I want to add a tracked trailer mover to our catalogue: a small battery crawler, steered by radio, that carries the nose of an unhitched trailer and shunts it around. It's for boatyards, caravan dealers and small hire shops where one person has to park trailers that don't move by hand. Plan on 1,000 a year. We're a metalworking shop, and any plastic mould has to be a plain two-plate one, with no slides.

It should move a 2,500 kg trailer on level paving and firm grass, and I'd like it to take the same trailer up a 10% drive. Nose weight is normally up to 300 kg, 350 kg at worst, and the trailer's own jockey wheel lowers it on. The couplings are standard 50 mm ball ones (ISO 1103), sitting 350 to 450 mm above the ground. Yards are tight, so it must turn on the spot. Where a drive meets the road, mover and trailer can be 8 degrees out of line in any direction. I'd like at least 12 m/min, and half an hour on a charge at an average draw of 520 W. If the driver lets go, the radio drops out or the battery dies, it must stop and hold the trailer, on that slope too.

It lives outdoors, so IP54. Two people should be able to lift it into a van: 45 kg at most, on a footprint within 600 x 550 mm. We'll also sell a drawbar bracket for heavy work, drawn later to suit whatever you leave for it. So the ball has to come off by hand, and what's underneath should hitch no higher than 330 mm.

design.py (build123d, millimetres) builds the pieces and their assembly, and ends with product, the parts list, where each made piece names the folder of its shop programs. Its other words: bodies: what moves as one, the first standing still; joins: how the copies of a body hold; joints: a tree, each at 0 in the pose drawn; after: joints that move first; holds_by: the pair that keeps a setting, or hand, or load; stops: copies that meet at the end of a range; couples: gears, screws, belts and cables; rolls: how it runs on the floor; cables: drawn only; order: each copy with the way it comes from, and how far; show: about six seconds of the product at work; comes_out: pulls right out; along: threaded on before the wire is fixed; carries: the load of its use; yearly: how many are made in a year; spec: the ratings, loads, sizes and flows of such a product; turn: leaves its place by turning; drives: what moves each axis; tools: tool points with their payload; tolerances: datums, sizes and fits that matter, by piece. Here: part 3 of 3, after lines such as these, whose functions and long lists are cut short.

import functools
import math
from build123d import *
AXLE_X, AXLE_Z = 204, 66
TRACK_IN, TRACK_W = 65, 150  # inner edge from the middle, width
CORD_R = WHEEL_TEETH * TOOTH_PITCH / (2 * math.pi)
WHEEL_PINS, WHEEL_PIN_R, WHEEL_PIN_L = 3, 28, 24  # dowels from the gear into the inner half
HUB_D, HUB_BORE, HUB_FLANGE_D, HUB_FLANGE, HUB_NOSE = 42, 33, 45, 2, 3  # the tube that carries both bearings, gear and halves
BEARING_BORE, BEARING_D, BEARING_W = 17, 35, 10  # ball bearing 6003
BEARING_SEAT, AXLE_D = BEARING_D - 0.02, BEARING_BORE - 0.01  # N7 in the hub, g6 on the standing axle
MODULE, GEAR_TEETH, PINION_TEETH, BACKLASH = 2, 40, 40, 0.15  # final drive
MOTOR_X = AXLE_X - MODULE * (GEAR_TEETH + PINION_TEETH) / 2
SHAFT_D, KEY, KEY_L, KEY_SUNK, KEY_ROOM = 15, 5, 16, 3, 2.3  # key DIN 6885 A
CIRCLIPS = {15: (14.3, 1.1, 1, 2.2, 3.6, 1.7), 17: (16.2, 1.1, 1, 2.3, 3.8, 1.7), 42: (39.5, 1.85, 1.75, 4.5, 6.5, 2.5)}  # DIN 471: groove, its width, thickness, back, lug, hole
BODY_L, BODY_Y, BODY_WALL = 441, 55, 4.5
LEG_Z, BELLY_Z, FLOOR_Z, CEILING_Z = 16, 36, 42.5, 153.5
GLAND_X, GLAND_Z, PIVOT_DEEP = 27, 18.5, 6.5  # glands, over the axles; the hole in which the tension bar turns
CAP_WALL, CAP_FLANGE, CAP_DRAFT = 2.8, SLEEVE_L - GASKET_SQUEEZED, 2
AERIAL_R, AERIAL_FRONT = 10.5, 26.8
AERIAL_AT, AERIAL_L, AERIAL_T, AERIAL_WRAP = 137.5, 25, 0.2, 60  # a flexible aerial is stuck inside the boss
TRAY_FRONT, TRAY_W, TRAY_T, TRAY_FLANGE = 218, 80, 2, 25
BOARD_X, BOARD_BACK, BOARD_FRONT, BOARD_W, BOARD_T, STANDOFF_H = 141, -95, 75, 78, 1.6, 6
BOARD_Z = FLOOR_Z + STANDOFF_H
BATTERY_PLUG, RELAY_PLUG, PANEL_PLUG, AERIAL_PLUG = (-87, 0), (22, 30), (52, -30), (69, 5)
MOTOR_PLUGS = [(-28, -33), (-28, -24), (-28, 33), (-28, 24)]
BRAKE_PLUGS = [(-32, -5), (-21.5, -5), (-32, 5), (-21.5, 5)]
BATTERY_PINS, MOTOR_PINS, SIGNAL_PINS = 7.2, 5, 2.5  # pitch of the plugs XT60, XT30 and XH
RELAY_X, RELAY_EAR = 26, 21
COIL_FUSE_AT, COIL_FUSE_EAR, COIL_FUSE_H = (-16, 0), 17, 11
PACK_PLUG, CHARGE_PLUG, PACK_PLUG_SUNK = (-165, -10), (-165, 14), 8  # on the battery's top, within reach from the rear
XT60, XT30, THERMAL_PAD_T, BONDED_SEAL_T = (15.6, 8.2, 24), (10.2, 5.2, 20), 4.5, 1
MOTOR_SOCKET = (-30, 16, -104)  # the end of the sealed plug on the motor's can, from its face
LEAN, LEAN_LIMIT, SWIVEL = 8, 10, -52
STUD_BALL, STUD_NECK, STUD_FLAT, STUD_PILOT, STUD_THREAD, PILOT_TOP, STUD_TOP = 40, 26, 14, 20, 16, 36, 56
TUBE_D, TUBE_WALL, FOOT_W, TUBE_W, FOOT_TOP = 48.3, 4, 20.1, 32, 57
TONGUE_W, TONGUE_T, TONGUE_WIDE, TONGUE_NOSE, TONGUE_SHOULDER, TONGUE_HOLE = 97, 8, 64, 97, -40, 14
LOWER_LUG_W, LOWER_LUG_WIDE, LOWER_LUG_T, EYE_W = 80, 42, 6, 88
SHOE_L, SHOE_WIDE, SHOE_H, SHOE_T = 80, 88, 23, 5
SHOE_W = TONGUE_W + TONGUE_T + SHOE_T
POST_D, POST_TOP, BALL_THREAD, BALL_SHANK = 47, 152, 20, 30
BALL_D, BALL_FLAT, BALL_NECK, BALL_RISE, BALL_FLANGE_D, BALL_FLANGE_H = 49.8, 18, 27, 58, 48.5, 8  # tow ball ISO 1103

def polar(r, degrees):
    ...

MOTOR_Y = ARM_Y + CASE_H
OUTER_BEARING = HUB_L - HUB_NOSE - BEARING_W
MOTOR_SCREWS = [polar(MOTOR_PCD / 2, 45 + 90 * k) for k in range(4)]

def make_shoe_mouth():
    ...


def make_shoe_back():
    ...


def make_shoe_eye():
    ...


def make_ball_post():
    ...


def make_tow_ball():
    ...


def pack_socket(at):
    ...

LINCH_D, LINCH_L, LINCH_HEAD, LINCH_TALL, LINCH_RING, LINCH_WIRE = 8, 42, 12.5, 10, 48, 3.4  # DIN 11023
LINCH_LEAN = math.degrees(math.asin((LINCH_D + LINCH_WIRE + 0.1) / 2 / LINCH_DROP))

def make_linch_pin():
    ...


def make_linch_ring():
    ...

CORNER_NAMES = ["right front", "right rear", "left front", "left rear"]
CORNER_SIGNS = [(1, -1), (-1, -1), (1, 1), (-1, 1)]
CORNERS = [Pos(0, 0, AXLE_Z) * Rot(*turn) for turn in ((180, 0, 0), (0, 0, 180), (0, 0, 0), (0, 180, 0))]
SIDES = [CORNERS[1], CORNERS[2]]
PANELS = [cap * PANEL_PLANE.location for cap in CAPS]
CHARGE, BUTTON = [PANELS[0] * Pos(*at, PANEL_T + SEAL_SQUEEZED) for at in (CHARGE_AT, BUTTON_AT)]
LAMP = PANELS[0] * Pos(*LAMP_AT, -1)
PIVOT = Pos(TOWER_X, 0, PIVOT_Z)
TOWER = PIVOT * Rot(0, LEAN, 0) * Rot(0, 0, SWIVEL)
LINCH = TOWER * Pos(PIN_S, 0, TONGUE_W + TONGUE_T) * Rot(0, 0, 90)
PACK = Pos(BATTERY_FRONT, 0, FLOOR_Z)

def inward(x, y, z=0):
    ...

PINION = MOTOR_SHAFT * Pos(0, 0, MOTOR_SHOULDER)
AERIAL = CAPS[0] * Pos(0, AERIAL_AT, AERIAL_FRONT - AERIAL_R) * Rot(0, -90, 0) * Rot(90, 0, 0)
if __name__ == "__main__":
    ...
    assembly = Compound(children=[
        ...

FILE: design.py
        TOWER * Pos(SHOE_L / 2, 0, SHOE_W - SHOE_T) * Plane.YZ.location * make_shoe_mouth(),  # Shoe mouth plate-1
        TOWER * Pos(-SHOE_L / 2 - SHOE_T, 0, SHOE_W - SHOE_T) * Plane.YZ.location * make_shoe_back(),  # Shoe back plate-1
        TOWER * Pos(0, 0, EYE_W) * make_shoe_eye(),  # Shoe eye-1
        TOWER * make_ball_post(),  # Ball post-1
        TOWER * Pos(0, 0, POST_TOP) * make_tow_ball(),  # Tow ball-1
        LINCH * make_linch_pin(),  # Linch pin-1
        LINCH * Pos(0, 0, LINCH_TALL / 2) * Rot(LINCH_LEAN, 0, 0) * make_linch_ring(),  # Linch pin ring-1
    ])


# ---------------------------------------------------------------- product

def copies(name, first, last=None):
    return [f"{name}-{k}" for k in range(first, (last or first) + 1)]


def share(name, each, k):
    """The copies that belong to the k-th place, counted from 1."""
    return copies(name, each * (k - 1) + 1, each * k)


def point(place):
    return [round(v, 3) for v in place.position]


def way(place, x, y, z):
    return [round(v, 5) for v in (place * Pos(x, y, z)).position - place.position]


def made(folder, material, finish, **more):
    return {"folder": folder, "material": material, "finish": finish, **more}


def bought(name, material, finish, grams, **more):
    return {"bought": name, "material": material, "finish": finish, "grams": grams, **more}


def circlip(d, grams):
    groove, width, thickness = CIRCLIPS[d][:3]
    return bought(f"shaft circlip DIN 471 {d} x {thickness}, groove {groove} x {width}", "spring steel", "blackened steel", grams, flexible=True)


def thread(male, d, pitch, z0, z1, x=0, y=0):
    return {"male": male, "d": d, "pitch": pitch, "from": [x, y, z0], "to": [x, y, z1]}


def put(names, *source, travel):
    return {"put": [names] if isinstance(names, str) else names, "from": list(source), "travel": travel}


def group(name, first, *steps):
    return {"group": name, "steps": [{"put": [first]}, *steps]}


STEEL, STRONG_STEEL, ALLOY_STEEL = "mild steel S235", "structural steel S355", "alloy steel 42CrMo4"
EXTRUSION, SHEET_ALUMINIUM, MACHINED_ALUMINIUM = "aluminium 6063-T6", "aluminium 5052-H32", "aluminium 6061-T6"
ZINC, ZINC_FLAKE, YELLOW_ZINC, SILVER, BLACK = "zinc steel", "zinc flake steel", "#c9b25a zinc steel", "anodised aluminium", "black plastic"
# The gearmotor is made to order, with a sealed plug, and rated for the half hour that the pack lasts
GEARMOTOR = ("planetary gear motor 52 mm, brushed 24 V 120 W with suppression capacitors and thermal cut-out, 5900 rpm, 149:1, 20.3 N m rated, 40 N m peak, 6.5 A, 12.5 A peak, "
             "with spring-applied brake 0.32 N m, 24 V 4 W, on the motor's shaft")
PUSH_BUTTON, CHARGER, LINCH_PIN = "panel push button 12 mm, latching, flush, 36 V 2 A", "DC barrel socket, panel 5.5 x 2.5, M12, 36 V 5 A", "linch pin 8 x 42, shaft up to 32, DIN 11023"
BONDED_SEAL, SLEEVE = "bonded seal M4, 4.5 x 7 x 1, nitrile", bought("flanged compression limiter M4, 4.3 x 6 x 5, flange 9 x 0.8, stainless", "stainless steel 304", "stainless steel", 0.85)
FOUR = range(1, 5)
WHEELS, PINIONS = [f"{name} wheel" for name in CORNER_NAMES], [f"{name} pinion" for name in CORNER_NAMES]
TOWER_UP, TONGUE_WAY = way(TOWER, 0, 0, 1), way(TOWER, 1, 0, 0)
TOWER_DOWN, TONGUE_BACK = way(TOWER, 0, 0, -1), way(TOWER, -1, 0, 0)
BALL_CENTRE = point(TOWER * Pos(0, 0, POST_TOP + BALL_RISE))
RING_HINGE, RING_OPEN = {"at": point(LINCH * Pos(0, 0, LINCH_TALL / 2)), "axis": way(LINCH, 1, 0, 0)}, 120
SWAY = math.sqrt(LEAN_LIMIT**2 - LEAN**2)


def hub_steps(k):
    out = CORNER_SIGNS[k - 1][1]
    bearing = lambda n: [f"Wheel bearing outer ring-{n}", f"Wheel bearing inner ring-{n}"]
    return group(f"hub {k}", f"Wheel hub-{k}", put(bearing(2 * k - 1), 0, -out, 0, travel=15), put(bearing(2 * k), 0, out, 0, travel=20),
                 put(f"Wheel gear-{k}", 0, out, 0, travel=160), put(share("Wheel dowel", WHEEL_PINS, k), 0, out, 0, travel=150))


def case_steps(k):
    out = CORNER_SIGNS[k - 1][1]
    return group(
        f"case {k}", f"Gear case-{k}",
        put(share("Case dowel", 2, k), 0, -out, 0, travel=20), put(f"Case seal-{k}", 0, out, 0, travel=10),
        put([f"Gearmotor-{k}", f"Gearmotor shaft-{k}"], 0, out, 0, travel=40), put(share("Motor screw", 4, k), 0, -out, 0, travel=40),
        {"put": [f"Key-{k}"], "path": [way(CORNERS[k - 1] * PINION, 8, 0, 0), [0, -30 * out, 0]]},
        put(f"Pinion-{k}", 0, -out, 0, travel=30), put(f"Pinion circlip-{k}", 0, -out, 0, travel=10))


def drive_steps(k):
    """Axle, hub, the greased case with its motor, and the wheel's inner half go onto the inner arm, all but the axle from outside; a liquid gasket seals the case."""
    out = CORNER_SIGNS[k - 1][1]
    return group(
        f"drive {k}", f"Inner arm-{k}",
        put(f"Axle-{k}", 0, -out, 0, travel=180), *[put(name, 0, out, 0, travel=175) for name in (f"Axle washer-{k}", f"@hub {k}")], put(f"Axle circlip-{k}", 0, out, 0, travel=20),
        put(f"@case {k}", 0, out, 0, travel=180), put(share("Case screw", 2, k), 0, -out, 0, travel=25), put(f"Wheel half-{2 * k - 1}", 0, out, 0, travel=150))


def bar_steps(k):
    out = (-1, 1)[k - 1]
    return group(f"tension bar {k}", f"Tension bar-{k}", put(f"Bar dowel-{k}", 0, -out, 0, travel=15), put(f"Bar spring pin-{2 * k - 1}", 0, 0, 1, travel=25),
                 put(f"Tension cam-{2 * k - 1}", 0, -out, 0, travel=15))


def frame_steps(k):
    """Each bulkhead slides in from its end of the frame, chamfers first, and is screwed from above and from below before the strips go on."""
    return group(f"track frame {k}", f"Track frame-{k}",
                 *[put(name, *way(SIDES[k - 1], end, 0, 0), travel=135) for name, end in zip(share("Frame bulkhead", 2, k), (-1, 1))],
                 put(share("Bulkhead screw", 4, 2 * k - 1), 0, 0, 1, travel=15), put(share("Bulkhead screw", 4, 2 * k), 0, 0, -1, travel=15),
                 put(share("Slide strip", 2, k), 0, 0, -1, travel=10), put(share("Strip screw", 8, k), 0, 0, -1, travel=15))


def side_steps(k):
    """One track unit goes onto the body. Its motors are plugged to their leads before the frame covers them, and the wheels' outer halves shut the track's rib in.

    The ties' bolts get 5 N m. The arms' bolts are tightened last, the inner ones through the frame's back, with 7 N m on the tension bar: about 350 N in each run of the track.
    """
    out, corners = (-1, 1)[k - 1], (2 * k - 1, 2 * k)
    sideways = lambda names, travel: put(names, 0, out, 0, travel=travel)
    return [
        sideways(f"@tension bar {k}", 170), *[sideways(f"@drive {c}", 185) for c in corners], sideways(share("Inner arm washer", 4, k), 160), sideways(share("Inner arm bolt", 4, k), 195),
        sideways(f"@track frame {k}", 185), sideways(share("Tie bolt", 4, k), 35),
        sideways(f"@track {k}", 175), sideways([f"Wheel half-{2 * c}" for c in corners], 95), sideways(share("Hub circlip", 2, k), 20),
        sideways(share("Outer arm", 2, k), 20), sideways(share("Outer arm washer", 2, k), 10), sideways(share("Outer arm bolt", 2, k), 25),
        sideways(f"Tension cam-{2 * k}", 20), put(f"Bar spring pin-{2 * k}", 0, 0, 1, travel=20),
        sideways(share("Guide tab", 2, k), 20), sideways(share("Tab screw", 4, k), 25),
        sideways(f"Side cover-{k}", 25), sideways(share("Cover sleeve", 4, k), 25), sideways(share("Cover screw", 4, k), 30)]


BOARD_PLUGS = ["Supply plug-1", "Relay plug-1", "Panel plug-1", *copies("Motor plug", 1, 4), *copies("Brake plug", 1, 4)]
PANEL_OUT, PANEL_IN = way(PANELS[0], 0, 0, 1), way(PANELS[0], 0, 0, -1)
ORDER = [
    group("tower base", "Base plate-1", put("Tower socket-1", 0, 0, 1, travel=20)),
    group("welded tower", "Tower foot-1", put("Tower tube-1", *TOWER_UP, travel=30), put("Lower lug-1", *TONGUE_BACK, travel=30), put("Tongue-1", *TOWER_UP, travel=20)),
    group("tower", "Retaining ring-1", put("Ball stud-1", 0, 0, -1, travel=90), put("@welded tower", *TOWER_UP, travel=45), put("Stud set screw-1", *way(TOWER, 0, -1, 0), travel=20),
          put("Thrust cup-1", 0, 0, -1, travel=25)),  # its grease holds it in the ring
    group("ball adapter", "Shoe-1", put(copies("Shoe ledge", 1, 2), *TOWER_DOWN, travel=15),
          put("Shoe mouth plate-1", *TONGUE_WAY, travel=15), put("Shoe back plate-1", *TONGUE_BACK, travel=15), put("Shoe eye-1", *TONGUE_BACK, travel=15),
          put("Ball post-1", *TOWER_UP, travel=15), put("Tow ball-1", *TOWER_UP, travel=40)),
    *[steps(k) for steps in (hub_steps, case_steps, drive_steps) for k in FOUR], *[steps(k) for steps in (bar_steps, frame_steps) for k in (1, 2)],
    *[group(f"track {k}", f"Track cord-{k}", {"put": [f"Track-{k}"], "in_place": "poured"}) for k in (1, 2)],  # the rubber is pressed and cured round the cords
    group("board", "Control board-1", put(BOARD_PLUGS, 0, 0, 1, travel=15)),
    group("electrics", "Tray-1", put(copies("Clinch nut", 1, 2), 0, 0, 1, travel=10), put(copies("Clinch stud", 1, 2) + copies("Standoff", 1, 6), 0, 0, -1, travel=15),
          put(["Coil fuse-1", "Main relay-1"], 0, 0, 1, travel=20), put(copies("Lock nut", 1, 2), 0, 0, 1, travel=15), put(copies("Thermal pad", 1, 4), 0, 0, 1, travel=10),
          put("@board", 0, 0, 1, travel=20), put(copies("Board screw", 1, 6), 0, 0, 1, travel=15)),
    group("panel", "Control panel-1", put(["Socket seal-1", "Switch seal-1"], *PANEL_OUT, travel=10),
          put("Charging socket-1", *PANEL_OUT, travel=25), put(["Power switch-1", "Power button-1"], *PANEL_OUT, travel=30),
          put(["Charging socket nut-1", "Power switch nut-1", "Indicator lamp-1"], *PANEL_IN, travel=30), put("Charging socket dust cap-1", *PANEL_OUT, travel=10)),
    group("front cap", "End cap-1", put("@panel", *PANEL_OUT, travel=45), put("Aerial-1", -1, 0, 0, travel=35)),
    group("rear cap", "End cap-2", put("Blank panel-1", *way(PANELS[1], 0, 0, 1), travel=25)),

    group("battery", "Battery-1", put(["Battery pad-1", "Main fuse-1"], -1, 0, 0, travel=30), put(["Battery plug-1", "Charging plug-1"], 0, 0, 1, travel=15)),
    {"put": ["Body-1"]},
    put("@tower base", 1, 0, 0, travel=190), put("Anchor screw-1", 0, 0, 1, travel=65), put(copies("Base screw", 1, 4), 0, 0, 1, travel=20), put("Roof insert-1", -1, 0, 0, travel=265),
    put(copies("Cable gland", 1, 2), 0, -1, 0, travel=15), put(copies("Cable gland", 3, 4), 0, 1, 0, travel=15),  # each comes on its finished lead, whose board plugs pass the M16 hole
    put(copies("Cross tie", 1, 4), 0, -1, 0, travel=280), put("Tie seal-1", 0, -1, 0, travel=165), put("Tie seal-2", 0, 1, 0, travel=165), *side_steps(1), *side_steps(2),
    put("@electrics", 1, 0, 0, travel=265), *[put([f"Bonded seal ring-{k}", f"Bonded seal lip-{k}"], 0, 0, -1, travel=10) for k in (1, 2)], put(copies("Tray screw", 1, 2), 0, 0, -1, travel=15),
    put("@battery", -1, 0, 0, travel=195),
    put("Cap gasket-1", 1, 0, 0, travel=10), put("@front cap", 1, 0, 0, travel=20), put(copies("Cap sleeve", 1, 4), 1, 0, 0, travel=40), put(copies("Cap screw", 1, 4), 1, 0, 0, travel=50),
    put("Cap gasket-2", -1, 0, 0, travel=10), put("@rear cap", -1, 0, 0, travel=20), put(copies("Cap sleeve", 5, 8), -1, 0, 0, travel=40), put(copies("Cap screw", 5, 8), -1, 0, 0, travel=50),
    put("@tower", 0, 0, 1, travel=50),
    *[put(f"Ring set screw-{k}", *polar(1, 90 * (k - 1)), 0, travel=15) for k in FOUR],
    put("@ball adapter", *TONGUE_BACK, travel=150), put("Linch pin-1", *TOWER_UP, travel=50),
    {**put("Linch pin ring-1", *TOWER_UP, travel=50), "turn": {**RING_HINGE, "angle": RING_OPEN}}]  # the ring comes on its pin, and is only snapped down over the ears


def cable(d, colour, *through):
    return {"d": d, "finish": f"{colour} rubber", "through": [["chassis", list(at), list(heading)] for at, heading in through]}


def plug_top(at, height, across=0, along=0):
    return BOARD_X + at[0] + along, at[1] + across, BOARD_Z + BOARD_T + height


LEAD_PLUGS, LOOP_X, LOOP_Z, LEAD_BEND = (1, 0, 3, 2), 134, 113, 22


def motor_lead(k):
    """From the plug on the motor's can, past the socket's way to the arm's bolts, and through its gland; a loop over the board lets it be plugged in with the tray drawn out."""
    (end, out), plug = CORNER_SIGNS[k - 1], plug_top(MOTOR_PLUGS[LEAD_PLUGS[k - 1]], 20)
    x, high, (start, y, z) = end * GLAND_X, AXLE_Z + GLAND_Z, point(CORNERS[k - 1] * inward(MOTOR_X, MOTOR_Y) * Pos(*MOTOR_SOCKET))
    inner, top, lane = (0, -out, 0), LOOP_Z + LEAD_BEND, out * (24 if end > 0 else 31.5)
    outside = [((start, y, z), (-end, 0, 0)), ((x + end * 24, y, z), (-end, 0, 0)), ((x, y - out * 24, z), inner), ((x, out * (BODY_Y + 35), high), inner),
               ((x, out * (BODY_Y + 25), high), inner), ((x, out * 47, high), inner)]
    rise = [((x, out * 24, high + 23), RISING), ((x, out * 24, LOOP_Z), RISING), ((x + LEAD_BEND, out * 24, top), FORWARD)] + [((GLAND_X + 5, lane, top), FORWARD)] * (end < 0)
    loop = [((LOOP_X, lane, top), FORWARD), ((LOOP_X + LEAD_BEND, lane, LOOP_Z), FALLING), ((LOOP_X, lane, LOOP_Z - LEAD_BEND), BACKWARD)]
    return cable(7, "black", *outside, *rise, *loop, (plug, FALLING))


def brake_cores(k):
    """They leave the motor's lead at its plug."""
    (x, y, z), (u, v, low) = plug_top(MOTOR_PLUGS[LEAD_PLUGS[k - 1]], 20), plug_top(BRAKE_PLUGS[LEAD_PLUGS[k - 1]], 10)
    x += math.copysign(4.5, u - x)
    return cable(2, "white", ((x, y, z), RISING), (((x + u) / 2, (y + v) / 2, z + abs(y - v) / 2), (0, v - y, 0)), ((u, v, z), FALLING), ((u, v, low), FALLING))


COIL_FUSE_TOP, RELAY_TOP = FLOOR_Z + TRAY_T + COIL_FUSE_H, FLOOR_Z + TRAY_T + 36
RISING, FALLING, FORWARD, BACKWARD, LEFT, RIGHT = (0, 0, 1), (0, 0, -1), (1, 0, 0), (-1, 0, 0), (0, 1, 0), (0, -1, 0)
UNDER_ROOF = CEILING_Z - 10.5


def from_pack(side):
    """A main lead rises from the battery's plug and runs forward under the roof."""
    x, y, z = point(PACK * pack_socket(PACK_PLUG) * Pos(side * BATTERY_PINS / 2, 0, XT60[2]))
    return ((x, y, z), RISING), ((x + UNDER_ROOF - z, y, UNDER_ROOF), FORWARD)


def charging_lead():
    """Two cores from the socket to the battery, with a loop that lets the front cap be laid aside."""
    x, y, z = point(PACK * pack_socket(CHARGE_PLUG) * Pos(0, 0, XT30[2]))
    loop = [(150, -8, BACKWARD), (132, 10, LEFT), (114, 28, BACKWARD), (96, 10, RIGHT), (96, -6, RIGHT), (78, -24, BACKWARD), (60, -6, LEFT), (40, y, BACKWARD), (x + UNDER_ROOF - z, y, BACKWARD)]
    return cable(5, "black", (point(CHARGE * Pos(0, -2, -18.5)), PANEL_IN), *[((u, v, UNDER_ROOF), heading) for u, v, heading in loop], ((x, y, z), FALLING))


# Rails. Pack: 25.9 V, 20 A mean and 50 A peak, through the 50 A main fuse in the pack's own socket, the battery plug (XT60), the 70 A main relay and 4 mm2 wires to the supply plug (XT60).
# Control: 25.9 V, 0.2 A from before the main relay, through the 2 A coil fuse, the relay plug, the panel plug and the latching power switch, to the relay's coil, the precharge and the step-down module.
# Gates: 12 V, 0.5 A from that module; logic: 3.3 V, 0.1 A from its regulator. Charging: 29.4 V, 5 A from the charging socket by the charging plug (XT30) to the pack's fused charging port.
# Each track has one H bridge of four 80 V, 100 A MOSFETs with a shunt in its output, by which the controller holds it to 25 A; its two gearmotors (6.5 A, 12.5 A peak) hang on it by motor plugs (XT30).
# Brakes: 25.9 V, 4 x 0.18 A from behind the main relay, through a resettable fuse, the brake plugs and one MOSFET. Each motor's lead has 2 x 1.5 mm2 for the motor and 2 x 0.25 mm2 for its brake.
# The aerial's coaxial lead is plugged onto the radio module; the lamp shares the panel plug.
# It moves only while a key on the handset is held. When that is let go, or the radio is lost, the bridges stop the motors and the brakes close; the controller drops the main relay after three minutes, and so does its watchdog.
# The power switch is the stop: it opens the relay's coil and the gates' supply whatever the controller does, and without power the brakes' springs hold the trailer.
CABLES = [
    *[lead(k) for lead in (motor_lead, brake_cores) for k in FOUR],
    cable(4, "red", *from_pack(-1), ((-60, -13.6, 138), FORWARD), ((-10, -10, 122), (3, 1, -1)), *[((RELAY_X, 8, RELAY_TOP + rise), FALLING) for rise in (14, 0)]),
    cable(4, "red", ((RELAY_X, -8, RELAY_TOP), RISING), ((RELAY_X + 14, -5.8, RELAY_TOP + 14), (6, 1, 0)), (plug_top(BATTERY_PLUG, 30, -BATTERY_PINS / 2), FALLING), (plug_top(BATTERY_PLUG, 24, -BATTERY_PINS / 2), FALLING)),
    cable(4, "black", *from_pack(1), ((-40, -6.4, 138), FORWARD), ((30, 3.6, 116), FORWARD), (plug_top(BATTERY_PLUG, 42, BATTERY_PINS / 2), FALLING), (plug_top(BATTERY_PLUG, 24, BATTERY_PINS / 2), FALLING)),
    cable(1.6, "red", ((RELAY_X - 4, 8, RELAY_TOP), RISING), ((RELAY_X - 11, 7, RELAY_TOP + 7), BACKWARD), ((COIL_FUSE_AT[0] + 6, 0, COIL_FUSE_TOP + 12), FALLING), ((COIL_FUSE_AT[0] + 6, 0, COIL_FUSE_TOP), FALLING)),
    cable(1.6, "red", ((COIL_FUSE_AT[0] - 6, 0, COIL_FUSE_TOP), RISING), ((-8, 14, 74), (2, 1, 0)), ((RELAY_X, 17, 76), FORWARD), ((100, 15, 88), FORWARD), ((145, 18, 82), (2, 1, -0.5)),
          (plug_top(RELAY_PLUG, 10, along=-SIGNAL_PINS), FALLING)),
    *[cable(1.6, colour, ((RELAY_X + 14, 11 + pole, 62 + 2 * pole), FORWARD), ((72, 12 + pole, 76 + 2 * pole), (2, 0, 1)), ((100, 11 + pole, 90 + 2 * pole), FORWARD), ((147 + 2 * pole, 14, 80 + 2 * pole), (2, 1, -0.5)),
            (plug_top(RELAY_PLUG, 10, along=pole * SIGNAL_PINS), FALLING)) for pole, colour in enumerate(("orange", "black"))],
    cable(1.1, "grey", (point(AERIAL * Pos(AERIAL_R - CAP_WALL - AERIAL_T, 0, 0)), BACKWARD), ((206, 8, 132), BACKWARD), ((186, 12, 116), FALLING), ((200, 10, 98), (1, 0, -1)),
          (plug_top(AERIAL_PLUG, 20), FALLING), (plug_top(AERIAL_PLUG, 3), FALLING)),
    *[cable(1.6, colour, (point(BUTTON * Pos(side * 2.5, 0, -23)), PANEL_IN), ((178, 22, 100 + side), BACKWARD), ((160, 4, 100 + side), RIGHT), ((176, -14, 96 + side), FORWARD),
            (plug_top(PANEL_PLUG, 10, along=(side - 2) * SIGNAL_PINS / 2), FALLING)) for side, colour in ((-1, "red"), (1, "orange"))],
    *[cable(1.6, colour, (point(LAMP * Pos(-side, 0, -4)), PANEL_IN), ((178, -30 - side, 116), BACKWARD), ((166, -30 - side, 104), FALLING), ((178, -30 - side, 92), FORWARD),
            (plug_top(PANEL_PLUG, 10, along=(side + 2) * SIGNAL_PINS / 2), FALLING)) for side, colour in ((-1, "green"), (1, "black"))],
    charging_lead()]

RUN = 450
RUN_TURN, PIVOT_TURN = [round(math.degrees(mm / CORD_R)) for mm in (RUN, math.pi * (TRACK_IN + TRACK_W / 2))]
RIGHT_TRACK, LEFT_TRACK = WHEELS[0], WHEELS[2]

product = {
    "name": "Tracked trailer mover, radio-controlled outdoor robot",
    "yearly": 1000,
    "pieces": {
        "Body": made("body", EXTRUSION, SILVER),
        "End cap": made("end_cap", "ASA", BLACK),
        "Cap gasket": made("cap_gasket", "foam", "black foam"),
        "Control panel": made("control_panel", SHEET_ALUMINIUM, SILVER),
        "Blank panel": made("blank_panel", SHEET_ALUMINIUM, SILVER),
        "Roof insert": made("roof_insert", SHEET_ALUMINIUM, SILVER),
        "Cross tie": made("cross_tie", STEEL, ZINC),
        "Track frame": made("track_frame", EXTRUSION, SILVER),
        "Slide strip": made("slide_strip", "HDPE", BLACK),
        "Inner arm": made("inner_arm", MACHINED_ALUMINIUM, SILVER),
        "Gear case": made("gear_case", "aluminium A380", "aluminium"),
        "Tension bar": made("tension_bar", MACHINED_ALUMINIUM, SILVER),
        "Tension cam": made("tension_cam", STEEL, YELLOW_ZINC),
        "Outer arm": made("outer_arm", STRONG_STEEL, YELLOW_ZINC),
        "Pinion": made("pinion", ALLOY_STEEL, "phosphated steel"),
        "Wheel gear": made("wheel_gear", ALLOY_STEEL, "phosphated steel"),
        "Axle": made("axle", "steel C45", ZINC),
        "Wheel hub": made("wheel_hub", MACHINED_ALUMINIUM, "aluminium"),
        "Wheel half": made("wheel_half", "acetal (POM)", "white plastic"),
        "Track": made("track", "rubber NR", "black rubber"),
        "Guide tab": made("guide_tab", "stainless spring steel 301", "stainless steel"),
        "Side cover": made("side_cover", "ASA", BLACK),
        "Tray": made("tray", SHEET_ALUMINIUM, "aluminium"),
        "Control board": made("control_board", "FR4", "green plastic"),
        "Battery pad": made("battery_pad", "foam", "dark grey foam"),
        "Base plate": made("base_plate", STRONG_STEEL, ZINC),
        "Tower socket": made("tower_socket", STRONG_STEEL, ZINC),
        "Thrust cup": made("thrust_cup", "phosphor bronze", "bronze"),
        "Retaining ring": made("retaining_ring", ALLOY_STEEL, ZINC),
        "Ball stud": made("ball_stud", ALLOY_STEEL, ZINC, threads=[thread(True, STUD_THREAD, 2, PILOT_TOP + 3, STUD_TOP)]),
        "Tower foot": made("tower_foot", ALLOY_STEEL, ZINC, threads=[thread(False, STUD_THREAD, 2, PILOT_TOP, FOOT_TOP)]),
        "Tower tube": made("tower_tube", STEEL, ZINC),
        "Tongue": made("tongue", STRONG_STEEL, ZINC),
        "Lower lug": made("lower_lug", STEEL, ZINC),
        "Shoe": made("shoe", STRONG_STEEL, ZINC),
        "Shoe ledge": made("shoe_ledge", STRONG_STEEL, ZINC),
        "Shoe mouth plate": made("shoe_mouth_plate", STRONG_STEEL, ZINC),
        "Shoe back plate": made("shoe_back_plate", STRONG_STEEL, ZINC),
        "Shoe eye": made("shoe_eye", STEEL, ZINC),
        "Ball post": made("ball_post", STEEL, ZINC, threads=[thread(False, BALL_THREAD, 2.5, SHOE_W, POST_TOP)]),
        "Tow ball": made("tow_ball", ALLOY_STEEL, "chrome", threads=[thread(True, BALL_THREAD, 2.5, -5, -BALL_SHANK)]),
        "Frame bulkhead": made("frame_bulkhead", MACHINED_ALUMINIUM, SILVER),
        "Track cord": bought("endless aramid cord ply 147 x 0.8, rubber-coated, 1166 long", "aramid", "black fabric", 160),
        "Gearmotor": bought(GEARMOTOR, "steel", "zinc steel", 1410, threads=[thread(False, 5, 0.8, 0, -10, x, y) for x, y in MOTOR_SCREWS]),
        "Gearmotor shaft": bought(GEARMOTOR, "steel", "steel", 75),
        "Wheel bearing inner ring": {"bought": "BEARING 6003"},
        "Wheel bearing outer ring": {"bought": "BEARING 6003"},
        "Key": bought("parallel key DIN6885 A 5 x 5 x 16, steel C45", "steel C45", "bright steel", 2.9),
        "Pinion circlip": circlip(SHAFT_D, 0.7),
        "Axle circlip": circlip(BEARING_BORE, 0.8),
        "Hub circlip": circlip(HUB_D, 6.5),
        "Case seal": bought("rotary shaft seal 70 x 78 x 5, grease seal with one lip, nbr", "rubber", "black rubber", 6),
        "Bar spring pin": bought("slotted spring pin ISO 8752 3 x 24, heavy duty, 6.32 kN", "spring steel", "oiled spring steel", 0.8),
        "Axle washer": bought("support ring 17 x 24 x 1.5, steel, DIN 988", "spring steel", "steel", 2.6),
        "Battery": bought("lithium-ion pack 7S 25.9 V 11 Ah, 60 A, with protection board, thermistor, fuse socket and fused charging port", "ABS", "blue plastic", 1800),
        "Battery plug": bought("plug XT60, keyed, 60 A", "PA6", "yellow plastic", 4),
        "Charging plug": bought("plug XT30, keyed, 15 A", "PA6", "yellow plastic", 1.3),
        "Coil fuse": bought("fuse holder with mini blade fuse 2 A 32 V", "PA6", BLACK, 5),
        "Main fuse": bought("MAXI blade fuse 50 A 32 V", "PA6", "red plastic", 6),
        "Main relay": bought("power relay, coil 24 V 1.8 W, contact 70 A", "PA6", BLACK, 40),
        "Supply plug": bought("plug and board socket XT60, keyed, 60 A", "PA6", "yellow plastic", 8),
        "Motor plug": bought("plug and board socket XT30, keyed, 15 A, 30 A peak", "PA6", "yellow plastic", 2.5),
        "Brake plug": bought("plug and board socket JST XH, 2 poles, keyed, 3 A", "PA6", "white plastic", 0.6),
        "Relay plug": bought("plug and board socket JST XH, 3 poles, keyed, 3 A", "PA6", "white plastic", 0.8),
        "Aerial": bought("flexible self-adhesive aerial 2.4 GHz, 25 x 8, with coaxial lead and U.FL plug", "PET", BLACK, 0.1),
        "Panel plug": bought("plug and board socket JST XH, 4 poles, keyed, 3 A", "PA6", "white plastic", 1),
        "Thermal pad": bought("thermal pad 18 x 20 x 4.5, self-adhesive, 3 W/mK", "silicone", "grey rubber", 4),
        "Charging socket": bought(CHARGER, "PA6", BLACK, 5, threads=[thread(True, 12, 1, 0, -14)]),
        "Charging socket nut": bought(CHARGER, "brass", "nickel", 2, threads=[thread(False, 12, 1, 0, 4.3)]),
        "Charging socket dust cap": bought("dust cap for a 5.5 mm barrel socket", "rubber EPDM", "black rubber", 0.5),
        "Power switch": bought(PUSH_BUTTON, "stainless steel 304", "stainless steel", 5, threads=[thread(True, 12, 0.75, 0, -12)]),
        "Power button": bought(PUSH_BUTTON, "stainless steel 304", "stainless steel", 0.8),
        "Power switch nut": bought(PUSH_BUTTON, "nickel brass", "nickel", 1.1, threads=[thread(False, 12, 0.75, -2, -5)]),
        "Socket seal": bought("flat sealing washer 12 x 16 x 0.6", "rubber EPDM", "black rubber", 0.06),
        "Switch seal": bought("flat sealing washer 12 x 16 x 0.6, silicone", "silicone", "light grey rubber", 0.06),
        "Bonded seal ring": bought(BONDED_SEAL, "zinc steel", ZINC, 0.12),
        "Bonded seal lip": bought(BONDED_SEAL, "rubber", "black rubber", 0.01),
        "Tie seal": {"bought": "ORING 9.5x2"},
        "Cap sleeve": SLEEVE,
        "Cover sleeve": SLEEVE,
        "Indicator lamp": bought("LED 5 mm, flat top, green, 2 V 20 mA", "epoxy", "green plastic", 0.3),
        "Linch pin": bought(LINCH_PIN, "mild steel", YELLOW_ZINC, 23.9),
        "Linch pin ring": bought(LINCH_PIN, "spring steel", YELLOW_ZINC, 10),
        # Tow ball, set screws and the running gear's screws go in with thread lock; glands, anchor screw and the inner arms' bolts, whose holes pass the body's wall, with a sealant that stays soft.
        "Cable gland": {"bought": "GLAND M16"},
        "Cap screw": {"bought": "ISO4762 M4x16", "finish": ZINC_FLAKE},
        "Tab screw": {"bought": "ISO4762 M4x8", "finish": ZINC_FLAKE},
        "Tray screw": {"bought": "ISO4762 M4x12", "finish": ZINC_FLAKE},
        "Cover screw": {"bought": "ISO7380 M4x12", "finish": ZINC_FLAKE},
        "Base screw": {"bought": "ISO7380 M4x6", "finish": ZINC_FLAKE},
        "Anchor screw": {"bought": "ISO10642 M10x16", "finish": ZINC_FLAKE},
        "Board screw": {"bought": "ISO7380 M3x6"},
        "Strip screw": {"bought": "ISO7380 M4x8", "finish": ZINC_FLAKE},
        "Bulkhead screw": {"bought": "ISO10642 M4x12", "finish": ZINC_FLAKE},
        "Case screw": {"bought": "ISO10642 M5x16", "finish": ZINC_FLAKE},
        "Motor screw": {"bought": "ISO10642 M5x12", "finish": ZINC_FLAKE},
        "Tie bolt": {"bought": "ISO4017 M6x16", "finish": ZINC_FLAKE},
        "Inner arm bolt": {"bought": "ISO4017 M8x40", "finish": ZINC_FLAKE},
        "Outer arm bolt": {"bought": "ISO4017 M8x18", "finish": ZINC_FLAKE},
        "Inner arm washer": {"bought": "ISO7089 M8", "finish": ZINC_FLAKE},
        "Outer arm washer": {"bought": "ISO7089 M8", "finish": ZINC_FLAKE},
        "Ring set screw": {"bought": "ISO4026 M8x6", "finish": "blackened steel"},
        "Stud set screw": {"bought": "ISO4026 M6x16", "finish": "blackened steel"},
        "Case dowel": {"bought": "ISO2338 6x16"},
        "Bar dowel": {"bought": "ISO2338 6x16"},
        "Wheel dowel": {"bought": "ISO2338 6x24"},
        "Clinch nut": {"bought": "CLINCH M4"},
        "Clinch stud": {"bought": "STUD M4x12"},
        "Standoff": {"bought": "STANDOFF M3x6"},
        "Lock nut": {"bought": "ISO10511 M4"}},
    "bodies": {
        "chassis": ["Body-1"],
        **{WHEELS[k - 1]: [f"Wheel gear-{k}", f"Wheel hub-{k}", f"Hub circlip-{k}", *share("Wheel half", 2, k), *share("Wheel dowel", WHEEL_PINS, k), *share("Wheel bearing outer ring", 2, k)] for k in FOUR},
        **{PINIONS[k - 1]: [f"{name}-{k}" for name in ("Gearmotor shaft", "Key", "Pinion", "Pinion circlip")] for k in FOUR},
        "tower": [f"{name}-1" for name in ("Ball stud", "Tower foot", "Stud set screw", "Tower tube", "Tongue", "Lower lug")],
        "ball adapter": [f"{name}-1" for name in ("Shoe", "Shoe mouth plate", "Shoe back plate", "Shoe eye", "Ball post", "Tow ball")] + copies("Shoe ledge", 1, 2),
        "linch pin": ["Linch pin-1"],
        "linch ring": ["Linch pin ring-1"],
        "power button": ["Power button-1"]},
    "joins": [
        *[[f"{a}-1", f"{b}-1", "weld"] for a, b in (("Tower socket", "Base plate"), ("Tower tube", "Tower foot"), ("Tongue", "Tower tube"), ("Lower lug", "Tower tube"), ("Shoe mouth plate", "Shoe"),
                                                    ("Shoe back plate", "Shoe"), ("Shoe eye", "Shoe back plate"), ("Ball post", "Shoe"))],
        *[[ledge, plate, "weld"] for ledge in copies("Shoe ledge", 1, 2) for plate in ("Shoe-1", "Shoe back plate-1")],
        *[[name, f"Gear case-{k}", "press"] for k in FOUR for name in (*share("Case dowel", 2, k), f"Case seal-{k}")],
        *[[f"Axle-{k}", f"Inner arm-{k}", "press"] for k in FOUR],
        *[[pin, f"Wheel gear-{k}", "press"] for k in FOUR for pin in share("Wheel dowel", WHEEL_PINS, k)],
        *[[name, f"Wheel hub-{k}", "press"] for k in FOUR for name in share("Wheel bearing outer ring", 2, k)],
        *[[f"Wheel gear-{k}", f"Wheel hub-{k}", "glue"] for k in FOUR],  # retaining compound; the torque passes by the dowels
        *[[pin, f"Tension bar-{k}", "press"] for k in (1, 2) for pin in (f"Bar dowel-{k}", *share("Bar spring pin", 2, k))],
        *[[name, "Tray-1", "press"] for name in copies("Clinch nut", 1, 2) + copies("Clinch stud", 1, 2) + copies("Standoff", 1, 6)],
        *[[f"Track-{k}", f"Track cord-{k}", "overmould"] for k in (1, 2)],
        *[[name, "Battery-1", "press"] for name in ("Battery plug-1", "Charging plug-1", "Main fuse-1")],  # they are plugged in, and their contacts grip
        *[[name, "Control board-1", "solder"] for name in BOARD_PLUGS],  # only the sockets are soldered; each is drawn with its plug in it
        *[[name, "Tray-1", "glue"] for name in copies("Thermal pad", 1, 4)],
        *[[f"{clip} circlip-{k}", f"{shaft}-{k}", "snap"] for clip, shaft in (("Pinion", "Gearmotor shaft"), ("Axle", "Axle"), ("Hub", "Wheel hub")) for k in FOUR],
        ["Control panel-1", "End cap-1", "glue"], ["Blank panel-1", "End cap-2", "glue"], ["Indicator lamp-1", "Control panel-1", "glue"], ["Aerial-1", "End cap-1", "glue"],
        ["Roof insert-1", "Body-1", "glue"], ["Battery pad-1", "Battery-1", "glue"], ["Charging socket dust cap-1", "Charging socket-1", "press"]],
    "joints": [
        *[{"name": name, "type": "hinge", "on": "chassis", "moves": name, "at": [end * x, out * y, AXLE_Z], "axis": [0, 1, 0]}
          for names, x, y in ((WHEELS, AXLE_X, TRACK_IN + TRACK_W / 2), (PINIONS, MOTOR_X, MOTOR_Y)) for name, (end, out) in zip(names, CORNER_SIGNS)],
        {"name": "tower", "type": "ball", "on": "chassis", "moves": "tower", "at": point(PIVOT), "axis": TOWER_UP, "holds_by": "load",
         "range": {"tilt": [-SWAY, SWAY], "lean": [LEAN - LEAN_LIMIT, LEAN + LEAN_LIMIT], "turn": [-180, 180]}},  # it leans 10 degrees every way from upright, and turns without end
        {"name": "linch pin", "type": "turn-slide", "on": "tower", "moves": "linch pin", "at": point(LINCH), "axis": TOWER_UP, "range": {"slide": [0, LINCH_L], "turn": [-5, 5]},
         "comes_out": True, "after": {"linch ring": RING_OPEN}, "holds_by": "hand"},  # its sprung ring keeps it in
        {"name": "ball adapter", "type": "slide", "on": "tower", "moves": "ball adapter", "at": point(TOWER * Pos(0, 0, TONGUE_W)), "axis": TONGUE_BACK,
         "range": [0, SHOE_L + SHOE_T], "comes_out": True, "after": {"linch ring": RING_OPEN, "linch pin.slide": LINCH_L}, "holds_by": ["Linch pin-1", "Shoe eye-1"]},
        {"name": "linch ring", "type": "hinge", "on": "linch pin", "moves": "linch ring", **RING_HINGE, "range": [0, 170],
         "holds_by": ["Linch pin ring-1", "Linch pin-1"]},
        {"name": "power button", "type": "slide", "on": "chassis", "moves": "power button", "at": point(BUTTON), "axis": PANEL_IN, "range": [0, 1.5]}],
    "stops": [{"joint": "tower.lean", "at": LEAN + side * LEAN_LIMIT, "between": ["Tower foot-1", "Retaining ring-1"]} for side in (-1, 1)],
    "couples": [
        *[{"follows": PINIONS[k - 1], "drive": WHEELS[k - 1], "ratio": -GEAR_TEETH / PINION_TEETH, "between": [f"Pinion-{k}", f"Wheel gear-{k}"]} for k in FOUR],
        *[{"follows": WHEELS[2 * k - 1], "drive": WHEELS[2 * k - 2], "between": [f"Wheel half-{4 * k - half}", f"Wheel half-{4 * k - 2 - half}"], "belt": f"Track-{k}"}
          for k in (1, 2) for half in (1, 0)]],  # inner and outer halves both have their teeth in the track
    "drives": [{"joint": WHEELS[k - 1], "by": [f"Gearmotor-{k}", f"Gearmotor shaft-{k}"], "rated": 19.8, "peak": 39, "speed": 238, "brake": True} for k in FOUR],
    "rolls": {"along": [1, 0, 0], "wheels": []},  # it runs on its two tracks, which the four wheels drive from inside
    "tools": [{"on": "Tow ball-1", "at": BALL_CENTRE, "payload_kg": 300}],
    "carries": [{"on": ["Tow ball-1"], "newtons": 3430}],
    "cables": CABLES,
    "order": ORDER,
    "show": [
        {"move": {"roll": RUN, RIGHT_TRACK: RUN_TURN, LEFT_TRACK: RUN_TURN, "tower.lean": 2 * LEAN}, "seconds": 2},
        {"move": {RIGHT_TRACK: RUN_TURN - PIVOT_TURN, LEFT_TRACK: RUN_TURN + PIVOT_TURN, "tower.lean": LEAN, "tower.turn": 180}, "seconds": 2},
        {"move": {"roll": 0, RIGHT_TRACK: -PIVOT_TURN, LEFT_TRACK: PIVOT_TURN, "tower.lean": 0}, "seconds": 2}],
    "tolerances": {"Wheel hub": {"features": [{"at": [0, 0, z + BEARING_W / 2], "d": BEARING_SEAT, "size": "JS7"} for z in (0, OUTER_BEARING)]}},
    "spec": {"size": [540, 475, 425], "grams": 37200, "volts": 25.9, "watts": 520, "run_hours": 0.5, "ip": 54, "use": "outdoor",
             "loads": [{"on": "Tow ball-1", "newtons": 3430, "way": [0, 0, -1]},
                       {"on": "Tow ball-1", "newtons": 4300, "way": [-0.6, 0, -0.8]}]}}  # the most nose weight, with the 2.6 kN of pull at which the tracks slip
